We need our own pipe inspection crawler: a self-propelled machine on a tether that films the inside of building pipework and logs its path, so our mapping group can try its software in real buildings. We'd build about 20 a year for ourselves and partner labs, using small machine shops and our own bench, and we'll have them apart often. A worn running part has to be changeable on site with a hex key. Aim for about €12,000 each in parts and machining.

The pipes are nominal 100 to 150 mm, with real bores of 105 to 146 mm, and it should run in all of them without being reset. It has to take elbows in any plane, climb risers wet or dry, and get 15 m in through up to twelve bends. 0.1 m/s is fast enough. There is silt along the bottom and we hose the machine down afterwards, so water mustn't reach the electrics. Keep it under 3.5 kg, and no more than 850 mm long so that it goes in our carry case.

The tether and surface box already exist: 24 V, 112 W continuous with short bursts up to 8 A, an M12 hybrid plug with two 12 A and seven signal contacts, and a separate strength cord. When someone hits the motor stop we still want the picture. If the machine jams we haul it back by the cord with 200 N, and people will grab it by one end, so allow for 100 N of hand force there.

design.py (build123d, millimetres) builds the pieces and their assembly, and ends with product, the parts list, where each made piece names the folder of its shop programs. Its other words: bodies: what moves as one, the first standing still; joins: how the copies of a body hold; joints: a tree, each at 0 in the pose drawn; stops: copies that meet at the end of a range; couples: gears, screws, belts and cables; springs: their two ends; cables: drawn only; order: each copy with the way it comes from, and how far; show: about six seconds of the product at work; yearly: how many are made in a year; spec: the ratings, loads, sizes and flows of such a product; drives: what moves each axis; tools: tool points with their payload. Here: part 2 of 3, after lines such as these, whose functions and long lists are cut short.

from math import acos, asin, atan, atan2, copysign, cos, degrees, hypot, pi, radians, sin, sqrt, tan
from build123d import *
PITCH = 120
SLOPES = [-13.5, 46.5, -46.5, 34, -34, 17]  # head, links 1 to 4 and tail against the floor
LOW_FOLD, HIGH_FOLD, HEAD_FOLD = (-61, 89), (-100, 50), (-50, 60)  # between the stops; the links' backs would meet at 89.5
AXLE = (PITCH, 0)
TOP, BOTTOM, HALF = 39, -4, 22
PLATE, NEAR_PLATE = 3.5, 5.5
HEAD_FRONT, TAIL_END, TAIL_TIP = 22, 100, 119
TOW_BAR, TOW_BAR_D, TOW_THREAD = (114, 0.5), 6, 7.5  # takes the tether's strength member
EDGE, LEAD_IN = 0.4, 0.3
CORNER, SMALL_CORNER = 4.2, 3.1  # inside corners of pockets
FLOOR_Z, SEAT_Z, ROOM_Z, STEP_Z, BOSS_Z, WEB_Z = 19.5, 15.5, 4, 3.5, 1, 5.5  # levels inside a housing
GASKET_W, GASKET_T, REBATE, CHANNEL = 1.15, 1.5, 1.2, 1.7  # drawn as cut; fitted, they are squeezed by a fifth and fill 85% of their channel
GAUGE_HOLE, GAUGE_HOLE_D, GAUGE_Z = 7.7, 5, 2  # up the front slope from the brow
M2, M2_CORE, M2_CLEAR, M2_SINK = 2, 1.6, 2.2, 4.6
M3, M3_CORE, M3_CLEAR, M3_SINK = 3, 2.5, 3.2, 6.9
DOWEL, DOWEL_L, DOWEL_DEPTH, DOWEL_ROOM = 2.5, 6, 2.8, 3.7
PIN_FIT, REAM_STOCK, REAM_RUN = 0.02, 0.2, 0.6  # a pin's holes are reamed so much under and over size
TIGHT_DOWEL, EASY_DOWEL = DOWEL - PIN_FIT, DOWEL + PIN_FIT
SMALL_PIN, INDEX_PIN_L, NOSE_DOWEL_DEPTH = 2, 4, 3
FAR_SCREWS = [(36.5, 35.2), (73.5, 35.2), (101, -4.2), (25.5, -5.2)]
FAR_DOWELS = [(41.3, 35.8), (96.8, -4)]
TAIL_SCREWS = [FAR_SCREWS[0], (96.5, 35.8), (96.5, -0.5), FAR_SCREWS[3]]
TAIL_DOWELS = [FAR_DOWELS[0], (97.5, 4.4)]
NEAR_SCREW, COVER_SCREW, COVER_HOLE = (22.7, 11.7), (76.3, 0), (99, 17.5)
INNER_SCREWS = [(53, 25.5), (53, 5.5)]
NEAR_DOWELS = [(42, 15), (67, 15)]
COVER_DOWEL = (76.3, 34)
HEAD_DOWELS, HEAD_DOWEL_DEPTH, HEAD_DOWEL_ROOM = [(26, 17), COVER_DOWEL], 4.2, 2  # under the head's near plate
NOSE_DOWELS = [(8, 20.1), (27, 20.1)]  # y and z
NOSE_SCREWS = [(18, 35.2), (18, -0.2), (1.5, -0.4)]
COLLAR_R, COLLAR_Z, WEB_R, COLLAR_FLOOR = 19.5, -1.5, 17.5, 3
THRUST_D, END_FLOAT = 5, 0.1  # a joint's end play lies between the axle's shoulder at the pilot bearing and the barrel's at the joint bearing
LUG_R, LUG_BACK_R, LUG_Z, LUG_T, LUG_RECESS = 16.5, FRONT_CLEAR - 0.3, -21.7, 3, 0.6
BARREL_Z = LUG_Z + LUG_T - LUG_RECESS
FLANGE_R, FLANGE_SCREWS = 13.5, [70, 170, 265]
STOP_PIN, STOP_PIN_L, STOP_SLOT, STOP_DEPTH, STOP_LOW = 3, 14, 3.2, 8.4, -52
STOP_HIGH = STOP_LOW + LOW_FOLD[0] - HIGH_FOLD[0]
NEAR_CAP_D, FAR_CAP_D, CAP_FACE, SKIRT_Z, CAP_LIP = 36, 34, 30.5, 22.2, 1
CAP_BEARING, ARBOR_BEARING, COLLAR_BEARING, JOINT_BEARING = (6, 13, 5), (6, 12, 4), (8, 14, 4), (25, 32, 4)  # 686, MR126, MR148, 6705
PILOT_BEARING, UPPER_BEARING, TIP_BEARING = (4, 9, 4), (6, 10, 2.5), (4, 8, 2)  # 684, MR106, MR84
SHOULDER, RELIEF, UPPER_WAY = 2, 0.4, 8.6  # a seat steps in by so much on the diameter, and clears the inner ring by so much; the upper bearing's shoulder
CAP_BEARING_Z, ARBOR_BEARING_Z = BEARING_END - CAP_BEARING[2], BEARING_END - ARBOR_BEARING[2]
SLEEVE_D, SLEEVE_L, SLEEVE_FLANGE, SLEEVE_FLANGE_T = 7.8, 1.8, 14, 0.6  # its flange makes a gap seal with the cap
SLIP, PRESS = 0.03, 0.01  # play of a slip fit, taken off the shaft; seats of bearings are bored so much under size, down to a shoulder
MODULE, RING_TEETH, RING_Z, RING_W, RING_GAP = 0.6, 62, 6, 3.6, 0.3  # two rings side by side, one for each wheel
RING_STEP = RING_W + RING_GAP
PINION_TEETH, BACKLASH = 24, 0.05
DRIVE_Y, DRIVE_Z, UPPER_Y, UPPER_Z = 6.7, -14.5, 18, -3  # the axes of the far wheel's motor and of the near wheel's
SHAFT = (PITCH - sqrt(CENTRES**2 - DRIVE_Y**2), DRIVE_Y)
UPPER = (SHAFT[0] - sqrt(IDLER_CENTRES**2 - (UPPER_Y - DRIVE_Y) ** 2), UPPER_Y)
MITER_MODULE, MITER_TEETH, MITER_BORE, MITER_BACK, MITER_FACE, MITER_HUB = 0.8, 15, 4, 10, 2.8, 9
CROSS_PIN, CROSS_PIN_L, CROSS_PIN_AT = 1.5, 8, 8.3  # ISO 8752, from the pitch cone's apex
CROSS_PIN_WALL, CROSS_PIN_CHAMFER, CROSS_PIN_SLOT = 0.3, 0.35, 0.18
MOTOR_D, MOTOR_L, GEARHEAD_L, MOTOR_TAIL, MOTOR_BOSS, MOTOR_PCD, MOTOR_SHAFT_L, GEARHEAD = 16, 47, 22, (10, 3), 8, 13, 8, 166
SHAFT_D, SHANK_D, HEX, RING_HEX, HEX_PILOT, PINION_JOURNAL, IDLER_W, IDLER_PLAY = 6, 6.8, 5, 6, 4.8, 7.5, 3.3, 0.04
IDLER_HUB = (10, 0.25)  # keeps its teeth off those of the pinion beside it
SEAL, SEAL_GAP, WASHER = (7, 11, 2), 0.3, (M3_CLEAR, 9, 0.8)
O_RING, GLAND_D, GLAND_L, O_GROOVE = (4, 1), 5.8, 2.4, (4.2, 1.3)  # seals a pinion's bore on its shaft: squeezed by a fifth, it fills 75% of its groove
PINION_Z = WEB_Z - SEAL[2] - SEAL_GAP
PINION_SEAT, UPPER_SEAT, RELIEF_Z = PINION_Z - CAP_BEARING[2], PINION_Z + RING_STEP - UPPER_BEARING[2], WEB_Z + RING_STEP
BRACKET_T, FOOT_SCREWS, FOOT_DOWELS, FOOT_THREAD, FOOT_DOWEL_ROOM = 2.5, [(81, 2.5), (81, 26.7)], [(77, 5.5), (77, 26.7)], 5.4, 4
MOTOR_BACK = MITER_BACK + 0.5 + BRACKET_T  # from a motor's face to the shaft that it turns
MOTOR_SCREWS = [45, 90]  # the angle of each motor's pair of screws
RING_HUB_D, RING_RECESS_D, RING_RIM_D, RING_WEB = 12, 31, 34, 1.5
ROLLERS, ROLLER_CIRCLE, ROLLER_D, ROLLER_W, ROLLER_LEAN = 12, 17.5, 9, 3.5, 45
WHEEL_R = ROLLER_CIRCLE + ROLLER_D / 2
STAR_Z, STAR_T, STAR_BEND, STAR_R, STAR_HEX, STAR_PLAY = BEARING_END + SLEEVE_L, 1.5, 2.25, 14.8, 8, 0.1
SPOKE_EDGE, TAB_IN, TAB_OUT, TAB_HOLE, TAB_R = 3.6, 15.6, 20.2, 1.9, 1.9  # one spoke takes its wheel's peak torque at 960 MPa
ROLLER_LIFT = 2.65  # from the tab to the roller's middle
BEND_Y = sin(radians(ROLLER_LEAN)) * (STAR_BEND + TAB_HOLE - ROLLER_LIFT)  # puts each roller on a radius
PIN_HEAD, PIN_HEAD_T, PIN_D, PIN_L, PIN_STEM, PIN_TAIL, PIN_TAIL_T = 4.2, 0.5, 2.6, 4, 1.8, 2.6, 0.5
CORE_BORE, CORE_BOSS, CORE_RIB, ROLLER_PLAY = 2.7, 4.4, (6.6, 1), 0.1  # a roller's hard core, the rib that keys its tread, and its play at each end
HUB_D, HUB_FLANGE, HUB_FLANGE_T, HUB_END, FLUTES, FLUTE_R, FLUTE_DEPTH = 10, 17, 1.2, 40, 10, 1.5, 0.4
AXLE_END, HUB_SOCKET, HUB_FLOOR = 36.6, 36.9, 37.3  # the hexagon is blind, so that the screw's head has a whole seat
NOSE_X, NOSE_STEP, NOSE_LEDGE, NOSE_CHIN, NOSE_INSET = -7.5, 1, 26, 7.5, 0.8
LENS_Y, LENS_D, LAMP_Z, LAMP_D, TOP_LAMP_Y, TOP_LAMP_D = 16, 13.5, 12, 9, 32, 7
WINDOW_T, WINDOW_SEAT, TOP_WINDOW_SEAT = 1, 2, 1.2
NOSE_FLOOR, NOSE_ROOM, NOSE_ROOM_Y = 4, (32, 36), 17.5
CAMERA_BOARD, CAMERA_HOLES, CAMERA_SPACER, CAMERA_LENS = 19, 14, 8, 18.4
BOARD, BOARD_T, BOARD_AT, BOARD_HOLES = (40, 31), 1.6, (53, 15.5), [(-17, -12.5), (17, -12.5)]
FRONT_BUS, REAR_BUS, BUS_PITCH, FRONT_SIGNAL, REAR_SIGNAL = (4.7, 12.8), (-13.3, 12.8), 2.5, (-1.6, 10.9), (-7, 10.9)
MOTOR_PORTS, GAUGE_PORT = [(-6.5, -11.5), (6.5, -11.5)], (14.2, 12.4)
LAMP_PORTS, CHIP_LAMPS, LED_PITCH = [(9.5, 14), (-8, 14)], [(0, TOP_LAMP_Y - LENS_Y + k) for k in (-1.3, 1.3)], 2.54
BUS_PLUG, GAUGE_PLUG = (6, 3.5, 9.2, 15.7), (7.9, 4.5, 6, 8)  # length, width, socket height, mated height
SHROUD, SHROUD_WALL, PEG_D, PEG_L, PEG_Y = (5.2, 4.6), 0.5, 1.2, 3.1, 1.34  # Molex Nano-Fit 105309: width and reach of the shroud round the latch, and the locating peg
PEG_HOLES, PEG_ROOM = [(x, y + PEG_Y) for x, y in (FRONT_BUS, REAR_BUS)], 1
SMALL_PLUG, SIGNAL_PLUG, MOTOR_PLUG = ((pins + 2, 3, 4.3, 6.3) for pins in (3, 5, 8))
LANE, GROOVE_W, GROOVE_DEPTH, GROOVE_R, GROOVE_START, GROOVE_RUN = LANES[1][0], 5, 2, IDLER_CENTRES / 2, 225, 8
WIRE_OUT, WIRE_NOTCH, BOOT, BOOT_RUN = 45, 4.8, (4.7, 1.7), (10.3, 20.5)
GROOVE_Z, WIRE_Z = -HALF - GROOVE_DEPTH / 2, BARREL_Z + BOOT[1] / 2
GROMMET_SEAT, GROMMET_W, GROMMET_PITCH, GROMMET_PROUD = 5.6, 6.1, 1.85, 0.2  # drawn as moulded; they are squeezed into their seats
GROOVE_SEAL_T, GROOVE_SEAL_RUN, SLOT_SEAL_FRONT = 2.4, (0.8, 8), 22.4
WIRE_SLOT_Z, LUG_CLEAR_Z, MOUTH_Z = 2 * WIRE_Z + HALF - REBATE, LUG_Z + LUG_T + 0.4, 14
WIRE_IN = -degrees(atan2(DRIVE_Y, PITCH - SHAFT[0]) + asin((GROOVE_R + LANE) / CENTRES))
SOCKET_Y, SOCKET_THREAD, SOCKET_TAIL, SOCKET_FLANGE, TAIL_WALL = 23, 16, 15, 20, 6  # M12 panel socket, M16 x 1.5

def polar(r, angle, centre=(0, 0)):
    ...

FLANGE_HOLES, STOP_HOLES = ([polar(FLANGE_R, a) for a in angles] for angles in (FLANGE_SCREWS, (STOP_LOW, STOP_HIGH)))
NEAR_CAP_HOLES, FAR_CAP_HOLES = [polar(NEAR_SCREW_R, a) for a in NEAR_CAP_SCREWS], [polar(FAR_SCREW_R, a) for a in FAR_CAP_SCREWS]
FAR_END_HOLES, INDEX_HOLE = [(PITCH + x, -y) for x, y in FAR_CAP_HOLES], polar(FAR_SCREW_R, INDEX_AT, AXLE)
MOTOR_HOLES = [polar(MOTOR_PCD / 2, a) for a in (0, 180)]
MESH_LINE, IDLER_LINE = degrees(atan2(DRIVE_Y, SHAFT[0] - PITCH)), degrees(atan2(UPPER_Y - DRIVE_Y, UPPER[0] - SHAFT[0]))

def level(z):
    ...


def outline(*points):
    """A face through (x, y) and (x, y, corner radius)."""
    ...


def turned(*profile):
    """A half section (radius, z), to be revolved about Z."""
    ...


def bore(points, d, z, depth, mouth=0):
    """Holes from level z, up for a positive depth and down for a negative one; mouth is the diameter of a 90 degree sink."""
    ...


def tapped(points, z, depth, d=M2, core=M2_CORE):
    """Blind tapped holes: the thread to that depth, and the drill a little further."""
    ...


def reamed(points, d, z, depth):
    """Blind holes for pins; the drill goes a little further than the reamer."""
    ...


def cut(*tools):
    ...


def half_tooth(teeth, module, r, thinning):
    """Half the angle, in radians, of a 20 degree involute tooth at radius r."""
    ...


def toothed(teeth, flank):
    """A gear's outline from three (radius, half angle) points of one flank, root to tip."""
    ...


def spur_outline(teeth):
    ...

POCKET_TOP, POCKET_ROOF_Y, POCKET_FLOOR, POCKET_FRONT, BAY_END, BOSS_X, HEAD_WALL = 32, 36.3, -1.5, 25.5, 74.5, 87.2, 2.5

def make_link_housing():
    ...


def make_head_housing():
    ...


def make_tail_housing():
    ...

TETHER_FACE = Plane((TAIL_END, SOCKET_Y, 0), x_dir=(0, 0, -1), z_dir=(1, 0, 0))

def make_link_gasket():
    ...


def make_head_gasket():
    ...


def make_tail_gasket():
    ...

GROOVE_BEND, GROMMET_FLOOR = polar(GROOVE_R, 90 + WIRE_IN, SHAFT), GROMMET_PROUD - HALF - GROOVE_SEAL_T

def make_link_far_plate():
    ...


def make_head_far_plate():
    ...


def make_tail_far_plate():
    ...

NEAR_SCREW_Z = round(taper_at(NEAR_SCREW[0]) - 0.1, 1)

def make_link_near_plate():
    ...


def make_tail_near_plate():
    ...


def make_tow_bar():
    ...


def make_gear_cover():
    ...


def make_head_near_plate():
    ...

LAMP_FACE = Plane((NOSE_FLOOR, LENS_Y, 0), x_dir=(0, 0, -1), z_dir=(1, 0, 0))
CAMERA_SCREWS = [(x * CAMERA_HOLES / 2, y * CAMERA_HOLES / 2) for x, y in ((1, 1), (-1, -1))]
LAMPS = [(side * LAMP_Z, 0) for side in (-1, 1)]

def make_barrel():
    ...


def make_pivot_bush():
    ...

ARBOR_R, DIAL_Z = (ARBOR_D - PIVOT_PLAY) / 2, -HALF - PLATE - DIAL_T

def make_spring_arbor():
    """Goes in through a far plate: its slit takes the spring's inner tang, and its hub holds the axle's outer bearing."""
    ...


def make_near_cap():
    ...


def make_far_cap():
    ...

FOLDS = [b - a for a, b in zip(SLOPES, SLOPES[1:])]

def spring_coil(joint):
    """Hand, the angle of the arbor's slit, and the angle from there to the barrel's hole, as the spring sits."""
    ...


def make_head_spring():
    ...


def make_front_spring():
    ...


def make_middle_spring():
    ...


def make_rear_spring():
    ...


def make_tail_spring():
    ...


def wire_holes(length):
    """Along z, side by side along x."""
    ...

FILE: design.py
def make_groove_seal():
    """A grommet on the harness, pressed into a far plate where the gasket crosses the wires; they run along z."""
    with BuildPart() as seal:
        with BuildSketch():
            RectangleRounded(GROMMET_W, GROOVE_SEAL_T, LEAD_IN)
        extrude(amount=GROOVE_SEAL_RUN[1] - GROOVE_SEAL_RUN[0])
        cut(wire_holes(GROOVE_SEAL_RUN[1]))
    return seal.part


SLOT_SEAL_L = (POCKET_FRONT - SLOT_SEAL_FRONT) / cos(radians(WIRE_OUT))


def slot_seal_plan(length=SLOT_SEAL_L, half=GROMMET_W / 2):
    """Across and along the wires; its ends lie in the faces of the wall that the wires pass at a slant."""
    slant = half * tan(radians(WIRE_OUT))
    return Plane.XZ * outline((-half, -slant), (half, slant), (half, slant + length), (-half, length - slant))


def make_slot_seal():
    """The harness's other grommet, bedded in silicone in the open slot of a housing, under its gasket."""
    with BuildPart() as seal:
        extrude(slot_seal_plan(), WIRE_SLOT_Z - WIRE_Z + GROMMET_PROUD, both=True)
        cut(wire_holes(3 * SLOT_SEAL_L))
    return seal.part


# ---------------------------------------------------------------- drive
JOURNAL, HEX_START = (SHAFT_D - SLIP / 3) / 2, STAR_Z - 0.2
RING_TOP, NEAR_RING_Z = RING_Z + RING_W, RING_Z + RING_STEP
RING_RIM = NEAR_RING_Z + PILOT_BEARING[2] + RELIEF + RING_WEB
NEAR_RING_TOP, PINION_END = RING_TOP + RING_STEP, NEAR_RING_Z + IDLER_W + 0.1
GLAND_END, SPIGOT_R, O_RING_Z = PINION_Z + GLAND_L, (GLAND_D - SLIP) / 2, PINION_Z + GLAND_L / 2 - 0.1
SHAFT_STEP, SHAFT_HEX, SHAFT_END = PINION_Z - 0.1, GLAND_END - 0.2, PINION_END - 0.5


def hexagon_relief(z, length, across=HEX - SLIP):
    """What is milled off a round shaft to leave a driving hexagon."""
    with BuildPart() as relief:
        with BuildSketch(level(z)):
            Circle(SHAFT_D)
            RegularPolygon(across / 2, 6, major_radius=False, mode=Mode.SUBTRACT)
        extrude(amount=length)
    return relief.solids()


AXLE_MIDDLE, AXLE_THREAD, SHAFT_THREAD, SHAFT_CHAMFER = (COLLAR_BEARING[0] - SLIP / 3) / 2, 5.6, 6.2, 0.6
TIP_R, AXLE_TIP, RING_SEAT = (TIP_BEARING[0] - SLIP / 3) / 2, NEAR_RING_Z + PILOT_BEARING[2], RING_HEX + PIN_FIT
AXLE_NEAR = [(TIP_R - LEAD_IN, AXLE_TIP), (TIP_R, AXLE_TIP - LEAD_IN), (TIP_R, NEAR_RING_Z), (THRUST_D / 2, NEAR_RING_Z), (AXLE_MIDDLE, NEAR_RING_Z + THRUST_D / 2 - AXLE_MIDDLE), (AXLE_MIDDLE, 0.6)]
AXLE_FAR = [(JOURNAL - SHAFT_CHAMFER, -AXLE_END), (JOURNAL, SHAFT_CHAMFER - AXLE_END), (JOURNAL, -ARBOR_BEARING_Z), (SHANK_D / 2, -ARBOR_BEARING_Z), (SHANK_D / 2, 0), (AXLE_MIDDLE, 0.6)]


def make_axle():
    """The far wheel's: the arbor's bearing locates it, and it slides in the collar's bearing; its tip carries the near wheel's ring.

    The pipe's wall squeezes the two wheels together with about 20 N: the shoulder behind the tip takes this from the pilot bearing's inner ring, and keeps the two gear rings apart.
    """
    with BuildPart() as axle:
        revolve(turned((0, AXLE_TIP), *AXLE_NEAR, *AXLE_FAR[-2::-1], (0, -AXLE_END)), Axis.Z)
        cut(hexagon_relief(RING_Z, RING_W, RING_SEAT), hexagon_relief(-HEX_START, -AXLE_END), tapped([(0, 0)], -AXLE_END, AXLE_THREAD, M3, M3_CORE))
    return axle.part


def ring_recess():
    with BuildSketch() as recess:
        Circle(RING_RECESS_D / 2)
        Circle(RING_HUB_D / 2, mode=Mode.SUBTRACT)
    return recess.sketch


def hexagon(across):
    with BuildSketch() as face:
        RegularPolygon(across / 2, 6, major_radius=False)
    return face.sketch


def make_far_ring():
    with BuildPart() as ring:
        extrude(level(RING_Z) * spur_outline(RING_TEETH), RING_W)
        extrude(level(RING_Z + RING_WEB) * ring_recess(), RING_W, mode=Mode.SUBTRACT)
        extrude(hexagon(RING_HEX), RING_TOP, mode=Mode.SUBTRACT)
    return ring.part


RING_PROFILE = [(JOURNAL - SHAFT_CHAMFER, AXLE_END), (JOURNAL, AXLE_END - SHAFT_CHAMFER), (JOURNAL, CAP_BEARING_Z), (SLEEVE_D / 2, CAP_BEARING_Z), (SLEEVE_D / 2, RING_RIM + 1), (SLEEVE_D / 2 + 1, RING_RIM),
                (RING_RIM_D / 2 - EDGE, RING_RIM), (RING_RIM_D / 2, RING_RIM - EDGE), (RING_RIM_D / 2, NEAR_RING_TOP)]
PILOT_WAY = PILOT_BEARING[1] - SHOULDER


def make_toothed_ring():
    """The near wheel's, in one with its stub axle: the cap's bearing locates it, and its pilot bearing stands against the shoulder of the far axle's tip."""
    with BuildPart() as ring:
        extrude(level(NEAR_RING_Z) * spur_outline(RING_TEETH), RING_W)
        revolve(turned((0, AXLE_END), *RING_PROFILE, (0, NEAR_RING_TOP)), Axis.Z)
        extrude(level(NEAR_RING_Z) * ring_recess(), RING_RIM - RING_WEB - NEAR_RING_Z, mode=Mode.SUBTRACT)
        cut(bore([(0, 0)], PILOT_BEARING[1] - PRESS, NEAR_RING_Z, PILOT_BEARING[2], PILOT_BEARING[1] + 2 * LEAD_IN), bore([(0, 0)], PILOT_WAY, NEAR_RING_Z, RING_RIM - RING_WEB - NEAR_RING_Z))
        cut(hexagon_relief(HEX_START, AXLE_END), tapped([(0, 0)], AXLE_END, -AXLE_THREAD, M3, M3_CORE))
    return ring.part


PINION_BOSS = [(SEAL[0] / 2 - 0.1, PINION_Z), (SEAL[0] / 2, PINION_Z + LEAD_IN), (SEAL[0] / 2, RING_Z)]
PINION_GLAND = [(GLAND_D / 2 + 0.2, PINION_Z), (GLAND_D / 2, PINION_Z + EDGE), (GLAND_D / 2, GLAND_END)]
PINION_NECK = [(PINION_JOURNAL / 2 - 0.2, PINION_END), ((PINION_JOURNAL - IDLER_PLAY) / 2, PINION_END - 0.2), ((PINION_JOURNAL - IDLER_PLAY) / 2, RING_TOP)]


def make_pinion():
    """The lip seal runs on its boss, and the shaft's O-ring lies inside it; on the countershaft, the idler runs on its neck."""
    with BuildPart() as pinion:
        extrude(level(RING_Z) * spur_outline(PINION_TEETH), RING_W)
        revolve(turned((0, PINION_Z), *PINION_BOSS, *PINION_NECK[::-1], (0, PINION_END)), Axis.Z)
        revolve(turned((0, PINION_Z), *PINION_GLAND, (0, GLAND_END)), Axis.Z, mode=Mode.SUBTRACT)
        extrude(hexagon(HEX), PINION_END, mode=Mode.SUBTRACT)
    return pinion.part


def make_idler():
    """From the upper pinion to the near wheel's ring; it turns on its pinion only while the wheels turn differently."""
    with BuildPart() as idler:
        extrude(level(NEAR_RING_Z) * spur_outline(PINION_TEETH), IDLER_W)
        with BuildSketch(level(NEAR_RING_Z)):
            Circle(IDLER_HUB[0] / 2)
        extrude(amount=-IDLER_HUB[1])
        cut(bore([(0, 0)], PINION_JOURNAL, RING_TOP, RING_W + RING_GAP))
    return idler.part


MITER_CONE = MITER_MODULE * MITER_TEETH / sqrt(2)
MITER_TOE = (MITER_CONE - MITER_FACE + MITER_MODULE) / sqrt(2)  # from the apex to the gear's small end
SHAFT_START, SHAFT_COLLAR, UPPER_NECK = -HALF - TIP_BEARING[2] + 0.1, 3.6, 2.5
SHAFT_TIP = [(TIP_R - 0.5, SHAFT_START), (TIP_R, SHAFT_START + 0.5)]
SHAFT_FAR = [*SHAFT_TIP, (TIP_R, DRIVE_Z + MITER_BACK), (SHAFT_COLLAR, DRIVE_Z + MITER_BACK)]  # each miter gear sits against a shoulder
UPPER_FAR = [*SHAFT_TIP, (TIP_R, UPPER_Z - MITER_TOE), (UPPER_NECK, UPPER_Z - MITER_TOE), (UPPER_NECK, UPPER_SEAT - 2), (SHAFT_COLLAR, UPPER_SEAT - 2)]
SHAFT_PIN, UPPER_PIN = DRIVE_Z + CROSS_PIN_AT, UPPER_Z - CROSS_PIN_AT


def shaft_near(seat, rise):
    spigot = [(SPIGOT_R - 0.5, SHAFT_END), (SPIGOT_R, SHAFT_END - 0.5), (SPIGOT_R, SHAFT_STEP), (JOURNAL, SHAFT_STEP + SPIGOT_R - JOURNAL)]
    return [*[(r, z + rise) for r, z in spigot], (JOURNAL, seat), (SHAFT_COLLAR, seat)]


def cross_hole(z):
    return [Pos(0, 0, z) * Rot(0, 90, 0) * hole for hole in bore([(0, 0)], CROSS_PIN, -MITER_HUB, 2 * MITER_HUB)]


def pinion_shaft(far, seat, rise, pin):
    """Its bearing in the housing locates it; its tip slides in a bearing in the far plate. Below the hexagon, a round spigot carries the O-ring."""
    with BuildPart() as shaft:
        revolve(turned((0, SHAFT_END + rise), *shaft_near(seat, rise), *far[::-1], (0, SHAFT_START)), Axis.Z)
        with BuildSketch(level(O_RING_Z + rise)):
            Circle(SHAFT_D)
            Circle(O_GROOVE[0] / 2, mode=Mode.SUBTRACT)
        extrude(amount=O_GROOVE[1] / 2, both=True, mode=Mode.SUBTRACT)
        cut(hexagon_relief(SHAFT_HEX + rise, SHAFT_END), tapped([(0, 0)], SHAFT_END + rise, -SHAFT_THREAD, M3, M3_CORE), cross_hole(pin))
    return shaft.part


def make_countershaft():
    return pinion_shaft(SHAFT_FAR, PINION_SEAT, 0, SHAFT_PIN)


def make_upper_shaft():
    return pinion_shaft(UPPER_FAR, UPPER_SEAT, RING_STEP, UPPER_PIN)


MOTOR_X, UPPER_X = SHAFT[0] - MOTOR_BACK, UPPER[0] - MOTOR_BACK
MOTOR_FACES = [Plane(at, x_dir=(0, 0, -1), z_dir=(1, 0, 0)) for at in ((MOTOR_X, DRIVE_Y, DRIVE_Z), (UPPER_X, UPPER_Y, UPPER_Z))]  # z along the shaft, x toward the far side
FOOT_LOW, FOOT_HIGH, FOOT_Z, EAR_LOW, EAR_HIGH, EAR_Z, EAR_END = -0.8, 8.2, -6.1, 24.4, 29, 0.2, 83.2


def make_motor_bracket():
    """Two cheeks, one for each motor, on a foot and an ear; their outlines are (y, z)."""
    foot = [(FOOT_HIGH, ROOM_Z), (FOOT_LOW, ROOM_Z)]
    lower = outline(*foot, (FOOT_LOW, -18.5), (2.4, -21.7), (14, -21.7), (14, -14.3), (FOOT_HIGH, -7.3, SMALL_CORNER))
    upper = outline((EAR_HIGH, ROOM_Z), (FOOT_LOW, ROOM_Z), (FOOT_LOW, FOOT_Z), (10, FOOT_Z, SMALL_CORNER), (13.5, -9.2), (24.5, -9.2), (EAR_HIGH, -4.7))
    with BuildPart() as bracket:
        extrude(Plane.YZ.offset(MOTOR_X) * lower, BRACKET_T)
        extrude(Plane.YZ.offset(UPPER_X) * upper, BRACKET_T)
        extrude(Plane.YZ.offset(UPPER_X) * outline(*foot, (FOOT_LOW, FOOT_Z), (FOOT_HIGH, FOOT_Z)), MOTOR_X - UPPER_X)
        extrude(Plane.YZ.offset(UPPER_X) * outline((EAR_HIGH, ROOM_Z), (EAR_LOW, ROOM_Z), (EAR_LOW, EAR_Z), (EAR_HIGH, EAR_Z)), EAR_END - UPPER_X)
        holes = [*bore([(0, 0)], MOTOR_BOSS, 0, BRACKET_T), *bore(MOTOR_HOLES, M2_CLEAR, BRACKET_T, -BRACKET_T, M2_SINK)]
        cut([face * Rot(0, 0, angle) * h for face, angle in zip(MOTOR_FACES, MOTOR_SCREWS) for h in holes])
        cut(tapped(FOOT_SCREWS, ROOM_Z, -FOOT_THREAD), reamed(FOOT_DOWELS, EASY_DOWEL, ROOM_Z, -FOOT_DOWEL_ROOM))
    return bracket.part


SLEEVE_PROFILE = [(SLEEVE_D / 2, SLEEVE_L), (SLEEVE_D / 2, SLEEVE_FLANGE_T), (SLEEVE_FLANGE / 2, SLEEVE_FLANGE_T), (SLEEVE_FLANGE / 2, 0)]


def make_seal_sleeve():
    with BuildPart() as sleeve:
        revolve(turned((SHAFT_D / 2, SLEEVE_L), *SLEEVE_PROFILE, (SHAFT_D / 2, 0)), Axis.Z)
    return sleeve.part


# ---------------------------------------------------------------- wheels
HUB_START, HUB_FACE, FLUTE_CIRCLE = STAR_Z + 0.1, STAR_Z + STAR_T, HUB_D / 2 + FLUTE_R - FLUTE_DEPTH
HUB_PROFILE = [(HUB_D / 2 - LEAD_IN, HUB_END), (HUB_D / 2, HUB_END - LEAD_IN), (HUB_D / 2, HUB_FACE + HUB_FLANGE_T), (HUB_FLANGE / 2, HUB_FACE + HUB_FLANGE_T), (HUB_FLANGE / 2, HUB_FACE)]


def make_hub():
    with BuildPart() as hub:
        revolve(turned((0, HUB_END), *HUB_PROFILE, (0, HUB_FACE)), Axis.Z)
        with BuildSketch(level(HUB_FACE + HUB_FLANGE_T)):
            with PolarLocations(FLUTE_CIRCLE, FLUTES):
                Circle(FLUTE_R)
        extrude(amount=HUB_END, mode=Mode.SUBTRACT)
        with BuildSketch(level(HUB_FACE)):  # drives the star
            RegularPolygon((STAR_HEX - STAR_PLAY) / 2, 6, major_radius=False)
        extrude(amount=HUB_START - HUB_FACE)
        extrude(hexagon(HEX), HUB_SOCKET, mode=Mode.SUBTRACT)
        cut(bore([(0, 0)], HEX_PILOT, 0, HUB_FLOOR), bore([(0, 0)], M3_CLEAR, HUB_END, HUB_FLOOR - HUB_END, M3_SINK))
    return hub.part


def tab_plane(hand):
    """The face of the first tab that carries the roller, at its hole."""
    s, c = sin(radians(ROLLER_LEAN)), cos(radians(ROLLER_LEAN))
    y, z = BEND_Y - STAR_BEND * s - TAB_HOLE * c, STAR_T + STAR_BEND * (1 - c) + TAB_HOLE * s
    return Plane((ROLLER_CIRCLE, hand * y, z), x_dir=(1, 0, 0), z_dir=(0, hand * s, c))


def wheel_star(hand):
    """A disc with twelve spokes; beside each, a tab is bent up by 45 degrees about a radial line."""
    inner, outer = TAB_IN - ROLLER_CIRCLE, TAB_OUT - ROLLER_CIRCLE
    with BuildPart() as arm:
        extrude(outline((STAR_R - 2, hand * BEND_Y), (TAB_OUT, hand * BEND_Y), (TAB_OUT, hand * SPOKE_EDGE, 1), (STAR_R - 2, hand * SPOKE_EDGE)), STAR_T)
        with BuildSketch(Plane.XZ.offset(-hand * BEND_Y)):
            with Locations((TAB_IN, 0)):
                Rectangle(TAB_OUT - TAB_IN, STAR_T, align=Align.MIN)
        revolve(axis=Axis((0, hand * BEND_Y, STAR_T + STAR_BEND), (-hand, 0, 0)), revolution_arc=ROLLER_LEAN)
        tab = outline((inner, hand * TAB_HOLE), (inner, -hand * TAB_R, TAB_R), (outer, -hand * TAB_R, TAB_R), (outer, hand * TAB_HOLE))
        extrude(tab_plane(hand) * tab, -STAR_T)
        cut([tab_plane(hand) * h for h in bore([(0, 0)], PIN_STEM, 0, -STAR_T)])
    with BuildPart() as star:
        with BuildSketch():
            Circle(STAR_R)
            RegularPolygon(STAR_HEX / 2, 6, major_radius=False, mode=Mode.SUBTRACT)
        extrude(amount=STAR_T)
        with PolarLocations(0, ROLLERS):
            add(arm.part)
    return star.part


def make_near_star():
    return wheel_star(-1)


def make_far_star():
    return wheel_star(1)


CORE_R, TREAD_LOW, TREAD_HIGH, HEAD_ROOM = (ROLLER_D - ROLLER_W) / 2, ROLLER_LIFT - ROLLER_W / 2, ROLLER_LIFT + ROLLER_W / 2, PIN_HEAD + 0.3
RIB_LOW, RIB_HIGH = (ROLLER_LIFT + side * CORE_RIB[1] / 2 for side in (-1, 1))
CORE_RIM = [(CORE_R, TREAD_HIGH), (CORE_R, RIB_HIGH), (CORE_RIB[0] / 2, RIB_HIGH), (CORE_RIB[0] / 2, RIB_LOW), (CORE_R, RIB_LOW), (CORE_R, TREAD_LOW)]


def make_roller_core():
    """The roller's bearing, which water lubricates: its bore runs on the pin, and its ends on the tab and under the pin's head."""
    with BuildPart() as core:
        revolve(turned((0, TREAD_HIGH), *CORE_RIM, (CORE_BOSS / 2, TREAD_LOW), (CORE_BOSS / 2, ROLLER_PLAY), (0, ROLLER_PLAY)), Axis.Z)
        cut(bore([(0, 0)], CORE_BORE, 0, TREAD_HIGH), bore([(0, 0)], HEAD_ROOM, PIN_L - ROLLER_PLAY, ROLLER_W))
    return core.part


def make_roller():
    """The tread, moulded over its core; it touches nothing but the pipe."""
    with BuildPart() as roller:
        with BuildSketch(Plane.XZ):
            with BuildLine():
                ThreePointArc(CORE_RIM[-1], (ROLLER_D / 2, ROLLER_LIFT), CORE_RIM[0])
                Polyline(*CORE_RIM)
            make_face()
        revolve(axis=Axis.Z)
    return roller.part


PIN_PROFILE = [(PIN_STEM / 2, 0), (PIN_D / 2, 0), (PIN_D / 2, PIN_L), (PIN_HEAD / 2, PIN_L), (PIN_HEAD / 2, PIN_L + PIN_HEAD_T)]


def roller_pin(tail):
    with BuildPart() as pin:
        revolve(turned((0, PIN_L + PIN_HEAD_T), *PIN_PROFILE[::-1], *tail), Axis.Z)
    return pin.part


def make_roller_pin():
    """As riveted behind its tab."""
    return roller_pin([(PIN_STEM / 2, -STAR_T), (PIN_TAIL / 2, -STAR_T), (PIN_TAIL / 2, -STAR_T - PIN_TAIL_T), (0, -STAR_T - PIN_TAIL_T)])


# ---------------------------------------------------------------- boards
def section_board():
    with BuildPart() as board:
        with BuildSketch():
            RectangleRounded(*BOARD, 3.5)
        extrude(amount=BOARD_T)
        cut(bore(BOARD_HOLES, M2_CLEAR, 0, BOARD_T), bore(PEG_HOLES, PEG_D + 0.1, 0, BOARD_T))
    return board.part


def make_driver_board():
    return section_board()


def make_power_board():
    return section_board()


LAMP_BOARD, LAMP_BOARD_HOLE = (NOSE_ROOM[0] - 0.6, NOSE_ROOM[1] - 0.6), 13.4


def make_lamp_board():
    with BuildPart() as board:
        with BuildSketch():
            with Locations((0, NOSE_ROOM_Y - LENS_Y)):
                RectangleRounded(*LAMP_BOARD, CORNER)
            Circle(LAMP_BOARD_HOLE / 2, mode=Mode.SUBTRACT)
        extrude(amount=BOARD_T)
        cut(bore(CAMERA_SCREWS, M2_CLEAR, 0, BOARD_T), bore([(x, side * LED_PITCH / 2) for x, _ in LAMPS for side in (-1, 1)], 0.9, 0, BOARD_T))
    return board.part


# ---------------------------------------------------------------- bought parts
def ring(bore_d, outside, width):
    with BuildPart() as part:
        Cylinder(outside / 2, width, align=(Align.CENTER, Align.CENTER, Align.MIN))
        if bore_d:
            cut(bore([(0, 0)], bore_d, 0, width))
    return part.part


def bearing(size):
    """Inner ring, and outer ring with the balls and shields."""
    bore_d, outside, width = size
    split = bore_d + 0.3 * (outside - bore_d)
    return ring(bore_d, split, width), ring(split + 0.2, outside, width)


def hex_socket(screw, z, across, depth):
    with BuildPart() as part:
        add(screw)
        with BuildSketch(level(z)):
            RegularPolygon(across / 2, 6, major_radius=False)
        extrude(amount=-depth, mode=Mode.SUBTRACT)
    return part.part


def make_sunk_screw(d, length):  # ISO 10642
    with BuildPart() as screw:
        revolve(turned((0, 0), (1.12 * d, 0), (d / 2, -0.62 * d), (d / 2, 0.1 * d - length), (0.4 * d, -length), (0, -length)), Axis.Z)
    return hex_socket(screw.part, 0, 0.65 * d, 0.44 * d)


def make_cap_screw(length):  # ISO 4762 M2
    with BuildPart() as screw:
        revolve(turned((0, 2), (1.75, 2), (1.9, 1.8), (1.9, 0), (1, 0), (1, 0.24 - length), (0.76, -length), (0, -length)), Axis.Z)
    return hex_socket(screw.part, 2, 1.5, 1.1)


def make_button_screw(length):  # ISO 7380 M3
    with BuildPart() as screw:
        revolve(turned((0, 1.65), (1.2, 1.65), (2.6, 0.66), (2.85, 0.25), (2.85, 0), (1.5, 0), (1.5, 0.36 - length), (1.14, -length), (0, -length)), Axis.Z)
    return hex_socket(screw.part, 1.65, 2, 1.04)


def make_dowel(d, length):  # ISO 2338, ISO 8734
    with BuildPart() as pin:
        Cylinder(d / 2, length, align=(Align.CENTER, Align.CENTER, Align.MIN))
        chamfer(pin.edges().filter_by(GeomType.CIRCLE), d / 10)
    return pin.part

def make_cross_pin():  # ISO 8752, as it sits in its hole
    with BuildPart() as pin:
        with Locations((0, 0, -CROSS_PIN_L / 2)):
            Cylinder(CROSS_PIN / 2, CROSS_PIN_L)
            chamfer(pin.edges().filter_by(GeomType.CIRCLE), CROSS_PIN_CHAMFER, 0.5 * CROSS_PIN_WALL)
            Cylinder(CROSS_PIN / 2 - CROSS_PIN_WALL, CROSS_PIN_L, mode=Mode.SUBTRACT)
        with Locations((0, -CROSS_PIN / 2, -CROSS_PIN_L / 2)):
            Box(CROSS_PIN_SLOT, CROSS_PIN, CROSS_PIN_L, mode=Mode.SUBTRACT)
    return pin.part


def make_shaft_seal():
    lip, case, width = SEAL[0] / 2, SEAL[1] / 2, SEAL[2]
    with BuildPart() as seal:
        revolve(turned((case, 0), (case, width), (lip + 0.2, width), (lip, 1.4), (lip + 0.4, 1.2), (lip + 0.7, 1.5), (case - 0.6, 1.5), (case - 0.6, 0)), Axis.Z)
    return seal.part


def make_o_ring():  # ISO 3601, as sold
    inside, cord = O_RING
    with BuildPart() as seal:
        Torus((inside + cord) / 2, cord / 2)
    return seal.part


def make_gear_motor():
    r, (tail_d, tail_l), boss = MOTOR_D / 2, MOTOR_TAIL, (MOTOR_BOSS - SLIP) / 2
    with BuildPart() as motor:
        revolve(turned((0, -MOTOR_L), (tail_d / 2, -MOTOR_L), (tail_d / 2, tail_l - MOTOR_L), (r - 0.5, tail_l - MOTOR_L), (r, tail_l + 0.5 - MOTOR_L), (r, -GEARHEAD_L - 0.5), (r - 0.5, -GEARHEAD_L - 0.5),
                       (r - 0.5, -GEARHEAD_L), (r, -GEARHEAD_L), (r, -0.2), (r - 0.2, 0), (boss, 0), (boss, 1.5), (MITER_BORE / 2 + 0.05, 1.5), (MITER_BORE / 2 + 0.05, -6), (0, -6)), Axis.Z)
        cut(bore(MOTOR_HOLES, M2, 0, -4.5))
    return motor.part


def make_motor_shaft():
    with BuildPart() as shaft:
        revolve(turned((0, -5.95), (TIP_R, -5.95), (TIP_R, MOTOR_SHAFT_L - LEAD_IN), (TIP_R - LEAD_IN, MOTOR_SHAFT_L), (0, MOTOR_SHAFT_L)), Axis.Z)
        cut(cross_hole(MOTOR_BACK - CROSS_PIN_AT))
    return shaft.part


def make_miter_gear():
    """The pitch cone's apex is the origin, and the hub lies toward +z."""
    pitch_r = MITER_MODULE * MITER_TEETH / 2
    cone, spur, far = MITER_CONE, MITER_TEETH * sqrt(2), pitch_r + 1.5
    heights = [MITER_MODULE * k for k in (-1.25, 0, 1)]
    flank = [(far * tan(pi / 4 + atan(h / cone)), half_tooth(spur, MITER_MODULE, cone + h, 0.1) * sqrt(2)) for h in heights]
    back = lambda distance, h: ((distance + h) / sqrt(2), (distance - h) / sqrt(2))
    small = cone - MITER_FACE
    with BuildPart() as gear:
        teeth = toothed(MITER_TEETH, flank)
        loft([level(far) * teeth, level(far * 0.4) * toothed(MITER_TEETH, [(r * 0.4, a) for r, a in flank])], ruled=True)
        revolve(turned((0, MITER_TOE), back(small, -MITER_MODULE), back(small, 1), back(cone, 1.2), back(cone, -1.4), (0, back(cone, -1.4)[1])), Axis.Z, mode=Mode.INTERSECT)
        with BuildSketch(level(pitch_r)):
            Circle(MITER_HUB / 2)
        extrude(amount=MITER_BACK - pitch_r)
        cut(bore([(0, 0)], MITER_BORE, 0, MITER_BACK), cross_hole(CROSS_PIN_AT))
    return gear.part


def make_socket(size):
    """A shrouded board header with a keyway."""
    length, width, height, _ = size
    with BuildPart() as socket:
        Box(length, width, height, align=(Align.CENTER, Align.CENTER, Align.MIN))
        with Locations((0, 0, 1)):
            Box(length - 1, width - 1, height, align=(Align.CENTER, Align.CENTER, Align.MIN), mode=Mode.SUBTRACT)
            Box(1.2, width, height, align=(Align.CENTER, Align.MIN, Align.MIN), mode=Mode.SUBTRACT)
    return socket.part


def make_plug(size):
    length, width, _, mated = size
    with BuildPart() as plug:
        with Locations((0, 0, 1)):
            Box(length - 1 + SLIP, width - 1 + SLIP, mated - 1, align=(Align.CENTER, Align.CENTER, Align.MIN))
            Box(1.1, width / 2, mated - 1, align=(Align.CENTER, Align.MIN, Align.MIN))
    return plug.part


def make_bus_socket():
    """The shroud stands past the board's edge, and the peg through the board."""
    (width, reach), height = SHROUD, BUS_PLUG[2]
    with BuildPart() as socket:
        add(make_socket(BUS_PLUG))
        with Locations((0, BUS_PLUG[1] / 2)):
            Box(width, reach - BUS_PLUG[1] / 2, height, align=(Align.CENTER, Align.MIN, Align.MIN))
            with Locations((0, 0, 1)):
                Box(width - 2 * SHROUD_WALL, reach - SHROUD_WALL - BUS_PLUG[1] / 2, height, align=(Align.CENTER, Align.MIN, Align.MIN), mode=Mode.SUBTRACT)
        with Locations((0, PEG_Y)):
            Cylinder(PEG_D / 2, PEG_L, align=(Align.CENTER, Align.CENTER, Align.MAX))
    return socket.part


def make_bus_plug():
    _, width, height, mated = BUS_PLUG
    root, back = height + 2, SHROUD[1] - 2 * SHROUD_WALL
    latch = outline((0, root), (back - 0.8, root), (back - 0.8, height - 4), (back, height - 4), (back, mated), (back - 0.8, mated), (back - 0.8, root + 1), (0, root + 1))
    with BuildPart() as plug:
        add(make_plug(BUS_PLUG))
        extrude(Plane.YZ * latch, width / 2, both=True)
    return plug.part


def make_tether_socket():
    with BuildPart() as shell:
        revolve(turned((0, -SOCKET_TAIL), (SOCKET_THREAD / 2, -SOCKET_TAIL), (SOCKET_THREAD / 2, 0), (SOCKET_FLANGE / 2, 0), (SOCKET_FLANGE / 2, 3.6), (SOCKET_FLANGE / 2 - EDGE, 4), (6, 4), (6, -5), (4.2, -5), (4.2, 3.5), (0, 3.5)), Axis.Z)
        cut(bore([(-1.5, 0), (1.5, 0)], 1.5, 3.5, -8), bore([polar(3, a) for a in (45, 75, 105, 135, 235, 270, 305)], 0.7, 3.5, -8))
    return shell.part


def make_wire_boot():
    with BuildPart() as boot:
        with BuildSketch():
            SlotOverall(*BOOT)
            SlotOverall(BOOT[0] - 0.25, BOOT[1] - 0.25, mode=Mode.SUBTRACT)
        extrude(amount=BOOT_RUN[1] - BOOT_RUN[0])
    return boot.part


def make_hole_plug():
    with BuildPart() as plug:
        revolve(turned((0, 0.6), (GAUGE_HOLE_D / 2 + 0.7, 0.6), (GAUGE_HOLE_D / 2 + 0.7, 0), (GAUGE_HOLE_D / 2, 0), (GAUGE_HOLE_D / 2, -2.5), (0, -2.5)), Axis.Z)
    return plug.part


def make_strain_gauge():
    with BuildPart() as gauge:
        with BuildSketch():
            Rectangle(10, 5)
            with Locations((-9.5, -0.9), (-9.5, 0.9)):
                Rectangle(10, 0.9)
        extrude(amount=0.2)
    return gauge.part


def make_camera():
    """z = 0 is the front of its board; the lens looks along -z."""
    with BuildPart() as camera:
        with BuildSketch():
            RectangleRounded(CAMERA_BOARD, CAMERA_BOARD, 1.5)
        extrude(amount=BOARD_T)
        revolve(turned((0, 0), (6.5, 0), (6.5, -7), (6, -7), (6, -CAMERA_LENS), (5, -CAMERA_LENS), (4.5, 1.2 - CAMERA_LENS), (0, 1.2 - CAMERA_LENS)), Axis.Z)  # M12 x 0.5 lens in its holder
        cut(bore(CAMERA_SCREWS, M2_CLEAR, 0, BOARD_T))
    return camera.part


def make_camera_glass():
    with BuildPart() as glass:
        with BuildSketch(Plane.XZ):
            with BuildLine():
                dome = RadiusArc((0, -1.4), (4.2, -0.2), -8)
                Polyline(dome @ 1, (4.2, 0), (0, 0), dome @ 0)
            make_face()
        revolve(axis=Axis.Z)
    return glass.part


def make_lamp():  # 5 mm LED
    with BuildPart() as lamp:
        revolve(turned((0, 0), (2.9, 0), (2.9, 1), (2.5, 1), (2.5, 8.6, 2.4), (0, 8.6)), Axis.Z)
        with BuildSketch():
            with GridLocations(0, LED_PITCH, 1, 2):
                Rectangle(0.5, 0.5)
        extrude(amount=-4)
    return lamp.part


def make_chip_lamp():  # 1206 LED
    with BuildPart() as lamp:
        Box(3.2, 1.6, 0.9, align=(Align.CENTER, Align.CENTER, Align.MIN))
    return lamp.part


# ---------------------------------------------------------------- where things lie
def section_frames():
    y, z = polar(-PITCH, SLOPES[0], (0, WHEEL_R))
    frames = []
    for slope in SLOPES:
        frames.append(Plane((0, y, z), x_dir=(0, *polar(1, slope)), z_dir=(1, 0, 0)).location)
        y, z = polar(PITCH, slope, (y, z))
    return frames


def paired(first, second):
    return [item for pair in zip(first, second) for item in pair]


def along_wires(place, z, angle):
    """A grommet's frame: z runs with the wires, and x to their left."""
    return Plane((*place, z), x_dir=(*polar(1, angle + 90), 0), z_dir=(*polar(1, angle), 0)).location


SECTIONS = section_frames()
HEAD, LINKS, TAIL, DRIVEN, HUNG = SECTIONS[0], SECTIONS[1:5], SECTIONS[5], SECTIONS[:5], SECTIONS[1:]
STATIONS = range(5)
FLIP = Rot(180, 0, 0)
COLLARS = [s * Pos(*AXLE) for s in DRIVEN]
AXLES = [c * Rot(0, 0, -slope) for c, slope in zip(COLLARS, SLOPES)]
SIDES = [a * side for a in AXLES for side in (Location(), FLIP)]  # near, far, near, ...
PINION_TURNS = [MESH_LINE + 180 + 180 / PINION_TEETH + (slope + MESH_LINE) * RING_TEETH / PINION_TEETH for slope in SLOPES[:5]]
UPPER_TURNS = [2 * IDLER_LINE + 180 + 180 / PINION_TEETH - turn for turn in PINION_TURNS]
COUNTERSHAFTS = [s * Pos(*SHAFT) * Rot(0, 0, turn) for s, turn in zip(DRIVEN, PINION_TURNS)]
UPPER_SHAFTS = [s * Pos(*UPPER) * Rot(0, 0, turn) for s, turn in zip(DRIVEN, UPPER_TURNS)]
# these lists hold two for each station: the far wheel's drive, then the near wheel's
SHAFTS, PINIONS = paired(COUNTERSHAFTS, UPPER_SHAFTS), paired(COUNTERSHAFTS, [u * Pos(0, 0, RING_STEP) for u in UPPER_SHAFTS])
MOTORS = [s * face.location * Rot(0, 0, angle) for s in DRIVEN for face, angle in zip(MOTOR_FACES, MOTOR_SCREWS)]
MOTOR_TURNS = [turn % (360 / MITER_TEETH) for turn in paired([t + 180 / MITER_TEETH for t in PINION_TURNS], [180 - t + 180 / MITER_TEETH for t in UPPER_TURNS])]
MOTOR_SHAFTS = [s * face.location * Rot(0, 0, MOTOR_TURNS[2 * k + i]) for k, s in enumerate(DRIVEN) for i, face in enumerate(MOTOR_FACES)]
SHAFT_MITERS = paired([c * Pos(0, 0, DRIVE_Z) for c in COUNTERSHAFTS], [u * Pos(0, 0, UPPER_Z) * FLIP for u in UPPER_SHAFTS])
MITERS = paired([m * Pos(0, 0, MOTOR_BACK) * FLIP for m in MOTOR_SHAFTS], SHAFT_MITERS)
NEAR_CAPS, FAR_CAPS = HUNG, [c * FLIP for c in COLLARS]
CAPS = paired(NEAR_CAPS, FAR_CAPS)
ARBORS = [c * Rot(0, 0, spring_coil(k)[1]) for k, c in enumerate(COLLARS)]
SPOKES = [[w * Pos(0, 0, STAR_Z) * Rot(0, 0, 360 * k / ROLLERS) for k in range(ROLLERS)] for w in SIDES]
TABS = [[s * tab_plane(1 if w % 2 else -1).location for s in spokes] for w, spokes in enumerate(SPOKES)]
BOARDS = [s * Pos(*BOARD_AT, SEAT_Z) * Rot(0, 180, 0) for s in SECTIONS]
LAMP_PLACE = HEAD * LAMP_FACE.location
CAMERA_PLACE = LAMP_PLACE * Pos(0, 0, BOARD_T + CAMERA_SPACER)
BUS_SOCKETS = [b * Pos(*p, BOARD_T) for b in BOARDS for p in (FRONT_BUS, REAR_BUS)]  # the head's front one stays empty
SIGNAL_SOCKETS = [b * Pos(*p, BOARD_T) * Rot(0, 0, 90) for b in BOARDS for p in (FRONT_SIGNAL, REAR_SIGNAL)]
MOTOR_SOCKETS = [b * Pos(*p, BOARD_T) for b in BOARDS[:5] for p in MOTOR_PORTS]
GAUGE_SOCKETS = [b * Pos(*GAUGE_PORT, BOARD_T) for b in BOARDS[:5]]
SMALL_SOCKETS = [LAMP_PLACE * Pos(*p, BOARD_T) for p in LAMP_PORTS]
GAUGES = [LINKS[0] * Pos(52.5, TOP, GAUGE_Z) * Rot(-90, 0, 0), LINKS[1] * Pos(55, BOTTOM, GAUGE_Z) * Rot(90, 0, 0)]
FAR_HOLES = [FAR_SCREWS[:3], *[FAR_SCREWS] * 4, TAIL_SCREWS]
SUNK = (M2_SINK - 2.24 * M2) / 2  # a countersunk head lies this far under the face
SUNK_M3 = (M3_SINK - 2.24 * M3) / 2
STOP_ANGLES = [STOP_LOW if fold > 0 else STOP_HIGH for fold in FOLDS]
RANGES = [HEAD_FOLD, HIGH_FOLD, LOW_FOLD, HIGH_FOLD, LOW_FOLD]
WAY_OUT = polar(LANE, WIRE_OUT - 90)  # where the middle wire leaves its coil
SLOT_SEAL_AT = (SLOT_SEAL_FRONT - WAY_OUT[0]) / cos(radians(WIRE_OUT))

if __name__ == "__main__":
    link_housing, link_far_plate, link_near_plate, link_gasket, gear_cover = make_link_housing(), make_link_far_plate(), make_link_near_plate(), make_link_gasket(), make_gear_cover()
    barrel, pivot_bush, arbor, near_cap, far_cap = make_barrel(), make_pivot_bush(), make_spring_arbor(), make_near_cap(), make_far_cap()
    axle, far_ring, toothed_ring, sleeve, hub = make_axle(), make_far_ring(), make_toothed_ring(), make_seal_sleeve(), make_hub()
    pinion, idler, countershaft, upper_shaft, bracket = make_pinion(), make_idler(), make_countershaft(), make_upper_shaft(), make_motor_bracket()
    near_star, far_star, roller, pin, driver_board = make_near_star(), make_far_star(), make_roller(), make_roller_pin(), make_driver_board()
    motor, motor_shaft, miter, cross_pin, seal, washer = make_gear_motor(), make_motor_shaft(), make_miter_gear(), make_cross_pin(), make_shaft_seal(), ring(*WASHER)
    sunk_6, sunk_8, sunk_10, sunk_m3_8, sunk_m3_10 = make_sunk_screw(M2, 6), make_sunk_screw(M2, 8), make_sunk_screw(M2, 10), make_sunk_screw(M3, 8), make_sunk_screw(M3, 10)
    cap_5, cap_6, cap_10, cap_16, button_6 = make_cap_screw(5), make_cap_screw(6), make_cap_screw(10), make_cap_screw(16), make_button_screw(6)
    dowel, stop_pin, index_pin, nose_dowel = make_dowel(DOWEL, DOWEL_L), make_dowel(STOP_PIN, STOP_PIN_L), make_dowel(SMALL_PIN, INDEX_PIN_L), make_dowel(SMALL_PIN, DOWEL_L)
    cap_bearing, arbor_bearing, collar_bearing, joint_bearing = bearing(CAP_BEARING), bearing(ARBOR_BEARING), bearing(COLLAR_BEARING), bearing(JOINT_BEARING)
    pilot_bearing, upper_bearing, tip_bearing = bearing(PILOT_BEARING), bearing(UPPER_BEARING), bearing(TIP_BEARING)
    bus_socket, bus_plug = make_bus_socket(), make_bus_plug()
    signal_socket, motor_socket, gauge_socket, small_socket = (make_socket(size) for size in (SIGNAL_PLUG, MOTOR_PLUG, GAUGE_PLUG, SMALL_PLUG))
    signal_plug, motor_plug, gauge_plug, small_plug = (make_plug(size) for size in (SIGNAL_PLUG, MOTOR_PLUG, GAUGE_PLUG, SMALL_PLUG))
    lamp, chip_lamp, lamp_window, spacer, gauge, hole_plug = make_lamp(), make_chip_lamp(), ring(0, LAMP_D - 0.2, WINDOW_T), ring(M2_CLEAR, 4, CAMERA_SPACER), make_strain_gauge(), make_hole_plug()
    boot, slot_seal, groove_seal = make_wire_boot(), make_slot_seal(), make_groove_seal()
    o_ring, roller_core = make_o_ring(), make_roller_core()
    window_z = NOSE_X + WINDOW_SEAT - WINDOW_T - NOSE_FLOOR
    assembly = Compound(children=[
        HEAD * make_head_housing(),  # Head housing-1
        *[s * link_housing for s in LINKS],  # Link housing
        TAIL * make_tail_housing(),  # Tail housing-1
        HEAD * make_head_far_plate(),  # Head far plate-1
        *[s * link_far_plate for s in LINKS],  # Link far plate
        TAIL * make_tail_far_plate(),  # Tail far plate-1
        HEAD * make_head_near_plate(),  # Head near plate-1
        *[s * link_near_plate for s in LINKS],  # Link near plate
        TAIL * make_tail_near_plate(),  # Tail near plate-1
        HEAD * Pos(0, 0, REBATE - GASKET_T - HALF) * make_head_gasket(),  # Head gasket-1
        *[s * Pos(0, 0, REBATE - GASKET_T - HALF) * link_gasket for s in LINKS],  # Link gasket
        TAIL * Pos(0, 0, REBATE - GASKET_T - HALF) * make_tail_gasket(),  # Tail gasket-1
        *[s * gear_cover for s in LINKS],  # Gear cover
        *[s * Pos(*p, SUNK - HALF - PLATE) * FLIP * sunk_8 for s, holes in zip(SECTIONS, FAR_HOLES) for p in holes],  # Far plate screw
        *[s * Pos(*p, DOWEL_DEPTH - DOWEL_L - HALF) * dowel for s in SECTIONS for p in (TAIL_DOWELS if s is TAIL else FAR_DOWELS)],  # Far dowel
        *[s * Pos(*p, HALF - DOWEL_DEPTH) * dowel for s in HUNG for p in NEAR_DOWELS],  # Near dowel
        *[s * Pos(*COVER_DOWEL, HALF - DOWEL_DEPTH) * dowel for s in LINKS],  # Cover dowel
        *[HEAD * Pos(*p, HALF - HEAD_DOWEL_DEPTH) * dowel for p in HEAD_DOWELS],  # Head dowel
        *[HEAD * Plane.YZ.location * Pos(*p, HEAD_FRONT + NOSE_DOWEL_DEPTH - DOWEL_L) * nose_dowel for p in NOSE_DOWELS],  # Nose dowel
        *[s * Pos(*NEAR_SCREW, NEAR_SCREW_Z - SUNK) * sunk_8 for s in HUNG],  # Near plate screw
        *[s * Pos(*p, FLOOR_Z) * FLIP * cap_6 for s in HUNG for p in INNER_SCREWS],  # Inner screw
        *[s * Pos(*COVER_SCREW, HALF + NEAR_PLATE - SUNK) * sunk_10 for s in LINKS],  # Cover screw
        *[HEAD * Pos(*p, HALF + PLATE - SUNK) * sunk_8 for p in (COVER_SCREW, *NOSE_SCREWS)],  # Head screw
        *[HEAD * Pos(*p, SUNK - HALF - PLATE) * FLIP * sunk_8 for p in NOSE_SCREWS],  # Nose screw
        *[s * barrel for s in HUNG],  # Barrel
        *[s * pivot_bush for s in HUNG],  # Pivot bush
        *[s * Pos(*p, LUG_Z + SUNK) * FLIP * sunk_6 for s in HUNG for p in FLANGE_HOLES],  # Barrel screw
        *[s * Pos(*polar(FLANGE_R, a), BARREL_Z + STOP_DEPTH - STOP_PIN_L) * stop_pin for s, a in zip(HUNG, STOP_ANGLES)],  # Stop pin
        *[s * along_wires(polar(BOOT_RUN[0], WIRE_OUT, WAY_OUT), WIRE_Z, WIRE_OUT) * boot for s in HUNG],  # Wire boot
        *[s * along_wires(polar(SLOT_SEAL_AT, WIRE_OUT, WAY_OUT), WIRE_Z, WIRE_OUT) * slot_seal for s in HUNG],  # Slot seal
        *[s * along_wires(polar(GROOVE_SEAL_RUN[0], WIRE_IN, GROOVE_BEND), GROOVE_Z, WIRE_IN) * groove_seal for s in DRIVEN],  # Groove seal
        *[a * arbor for a in ARBORS],  # Spring arbor
        *[s * Pos(*INDEX_HOLE, DIAL_Z + 0.1) * index_pin for s in DRIVEN],  # Index pin
        COLLARS[0] * make_head_spring(),  # Head spring-1
        COLLARS[1] * make_front_spring(),  # Front spring-1
        COLLARS[2] * make_middle_spring(),  # Middle spring-1
        COLLARS[3] * make_rear_spring(),  # Rear spring-1
        COLLARS[4] * make_tail_spring(),  # Tail spring-1
        *[c * Pos(0, 0, COLLAR_Z) * joint_bearing[0] for c in COLLARS],  # Joint bearing inner
        *[c * Pos(0, 0, COLLAR_Z) * joint_bearing[1] for c in COLLARS],  # Joint bearing outer
        *[c * Pos(0, 0, BOSS_Z) * collar_bearing[0] for c in COLLARS],  # Collar bearing inner
        *[c * Pos(0, 0, BOSS_Z) * collar_bearing[1] for c in COLLARS],  # Collar bearing outer
        *[c * near_cap for c in NEAR_CAPS],  # Near cap
        *[c * far_cap for c in FAR_CAPS],  # Far cap
        *[c * Pos(*p, CAP_FACE - SUNK) * sunk_8 for k, c in enumerate(CAPS) for p in (FAR_CAP_HOLES if k % 2 else NEAR_CAP_HOLES)],  # Cap screw
        *[c * Pos(0, 0, CAP_BEARING_Z) * cap_bearing[0] for c in NEAR_CAPS],  # Cap bearing inner
        *[c * Pos(0, 0, CAP_BEARING_Z) * cap_bearing[1] for c in NEAR_CAPS],  # Cap bearing outer
        *[c * Pos(0, 0, ARBOR_BEARING_Z) * arbor_bearing[0] for c in FAR_CAPS],  # Arbor bearing inner
        *[c * Pos(0, 0, ARBOR_BEARING_Z) * arbor_bearing[1] for c in FAR_CAPS],  # Arbor bearing outer
        *[a * Pos(0, 0, NEAR_RING_Z) * pilot_bearing[0] for a in AXLES],  # Pilot bearing inner
        *[a * Pos(0, 0, NEAR_RING_Z) * pilot_bearing[1] for a in AXLES],  # Pilot bearing outer
        *[a * axle for a in AXLES],  # Axle
        *[a * far_ring for a in AXLES],  # Far ring
        *[a * toothed_ring for a in AXLES],  # Toothed ring
        *[w * Pos(0, 0, STAR_Z) * FLIP * sleeve for w in SIDES],  # Seal sleeve
        *[w * Pos(0, 0, STAR_Z) * near_star for w in SIDES[::2]],  # Near star
        *[w * Pos(0, 0, STAR_Z) * far_star for w in SIDES[1::2]],  # Far star
        *[t * roller for tabs in TABS for t in tabs],  # Roller
        *[t * roller_core for tabs in TABS for t in tabs],  # Roller core
        *[t * pin for tabs in TABS for t in tabs],  # Roller pin
        *[w * hub for w in SIDES],  # Hub
        *[w * Pos(0, 0, HUB_END - SUNK_M3) * sunk_m3_8 for w in SIDES],  # Hub screw
        *[c * countershaft for c in COUNTERSHAFTS],  # Countershaft
        *[u * upper_shaft for u in UPPER_SHAFTS],  # Upper shaft
        *[p * pinion for p in PINIONS],  # Pinion
        *[p * Pos(0, 0, O_RING_Z) * o_ring for p in PINIONS],  # Pinion O-ring
        *[c * idler for c in COUNTERSHAFTS],  # Idler
        *[p * Pos(0, 0, WEB_Z) * FLIP * seal for p in PINIONS],  # Shaft seal
        *[p * Pos(0, 0, PINION_END) * washer for p in PINIONS],  # Pinion washer
        *[p * Pos(0, 0, PINION_END + WASHER[2]) * button_6 for p in PINIONS],  # Pinion screw
        *[c * Pos(0, 0, PINION_SEAT) * cap_bearing[0] for c in COUNTERSHAFTS],  # Pinion bearing inner
        *[c * Pos(0, 0, PINION_SEAT) * cap_bearing[1] for c in COUNTERSHAFTS],  # Pinion bearing outer
        *[u * Pos(0, 0, UPPER_SEAT) * upper_bearing[0] for u in UPPER_SHAFTS],  # Upper bearing inner
        *[u * Pos(0, 0, UPPER_SEAT) * upper_bearing[1] for u in UPPER_SHAFTS],  # Upper bearing outer
        *[s * Pos(0, 0, -HALF - TIP_BEARING[2]) * tip_bearing[0] for s in SHAFTS],  # Tip bearing inner
        *[s * Pos(0, 0, -HALF - TIP_BEARING[2]) * tip_bearing[1] for s in SHAFTS],  # Tip bearing outer
        *[m * miter for m in MITERS],  # Miter gear
        *[m * Pos(CROSS_PIN_L / 2, 0, CROSS_PIN_AT) * Rot(0, 90, 0) * cross_pin for m in MITERS],  # Cross pin
        *[m * motor for m in MOTORS],  # Gear motor
        *[m * motor_shaft for m in MOTOR_SHAFTS],  # Gear motor shaft
        *[s * bracket for s in DRIVEN],  # Motor bracket
        *[m * Pos(*p, BRACKET_T - SUNK) * sunk_6 for m in MOTORS for p in MOTOR_HOLES],  # Motor screw
        *[s * Pos(*p, RELIEF_Z) * cap_10 for s in DRIVEN for p in FOOT_SCREWS],  # Bracket screw
        *[s * Pos(*p, ROOM_Z + DOWEL_DEPTH - DOWEL_L) * dowel for s in DRIVEN for p in FOOT_DOWELS],  # Bracket dowel
        *[b * driver_board for b in BOARDS[:5]],  # Driver board
        BOARDS[5] * make_power_board(),  # Power board-1
        *[b * Pos(*p, BOARD_T) * cap_5 for b in BOARDS for p in BOARD_HOLES],  # Board screw
        *[p * bus_socket for p in BUS_SOCKETS],  # Bus socket
        *[p * bus_plug for p in BUS_SOCKETS[1:]],  # Bus plug
        *[p * signal_socket for p in SIGNAL_SOCKETS],  # Signal socket
        *[p * signal_plug for p in SIGNAL_SOCKETS],  # Signal plug
        *[p * motor_socket for p in MOTOR_SOCKETS],  # Motor socket
        *[p * motor_plug for p in MOTOR_SOCKETS],  # Motor plug
        *[p * gauge_socket for p in GAUGE_SOCKETS],  # Gauge socket
        *[p * gauge_plug for p in GAUGE_SOCKETS[1:3]],  # Gauge plug
        *[p * small_socket for p in SMALL_SOCKETS],  # Small socket
        *[p * small_plug for p in SMALL_SOCKETS],  # Small plug
        TAIL * Pos(*TOW_BAR) * make_tow_bar(),  # Tow bar-1
        *[TAIL * Pos(*TOW_BAR) * side * Pos(0, 0, HALF + plate - SUNK_M3) * sunk_m3_10 for side, plate in ((Location(), NEAR_PLATE), (FLIP, PLATE))],  # Tow screw
        TAIL * TETHER_FACE.location * make_tether_socket(),  # Tether socket-1
        *[g * gauge for g in GAUGES],  # Strain gauge
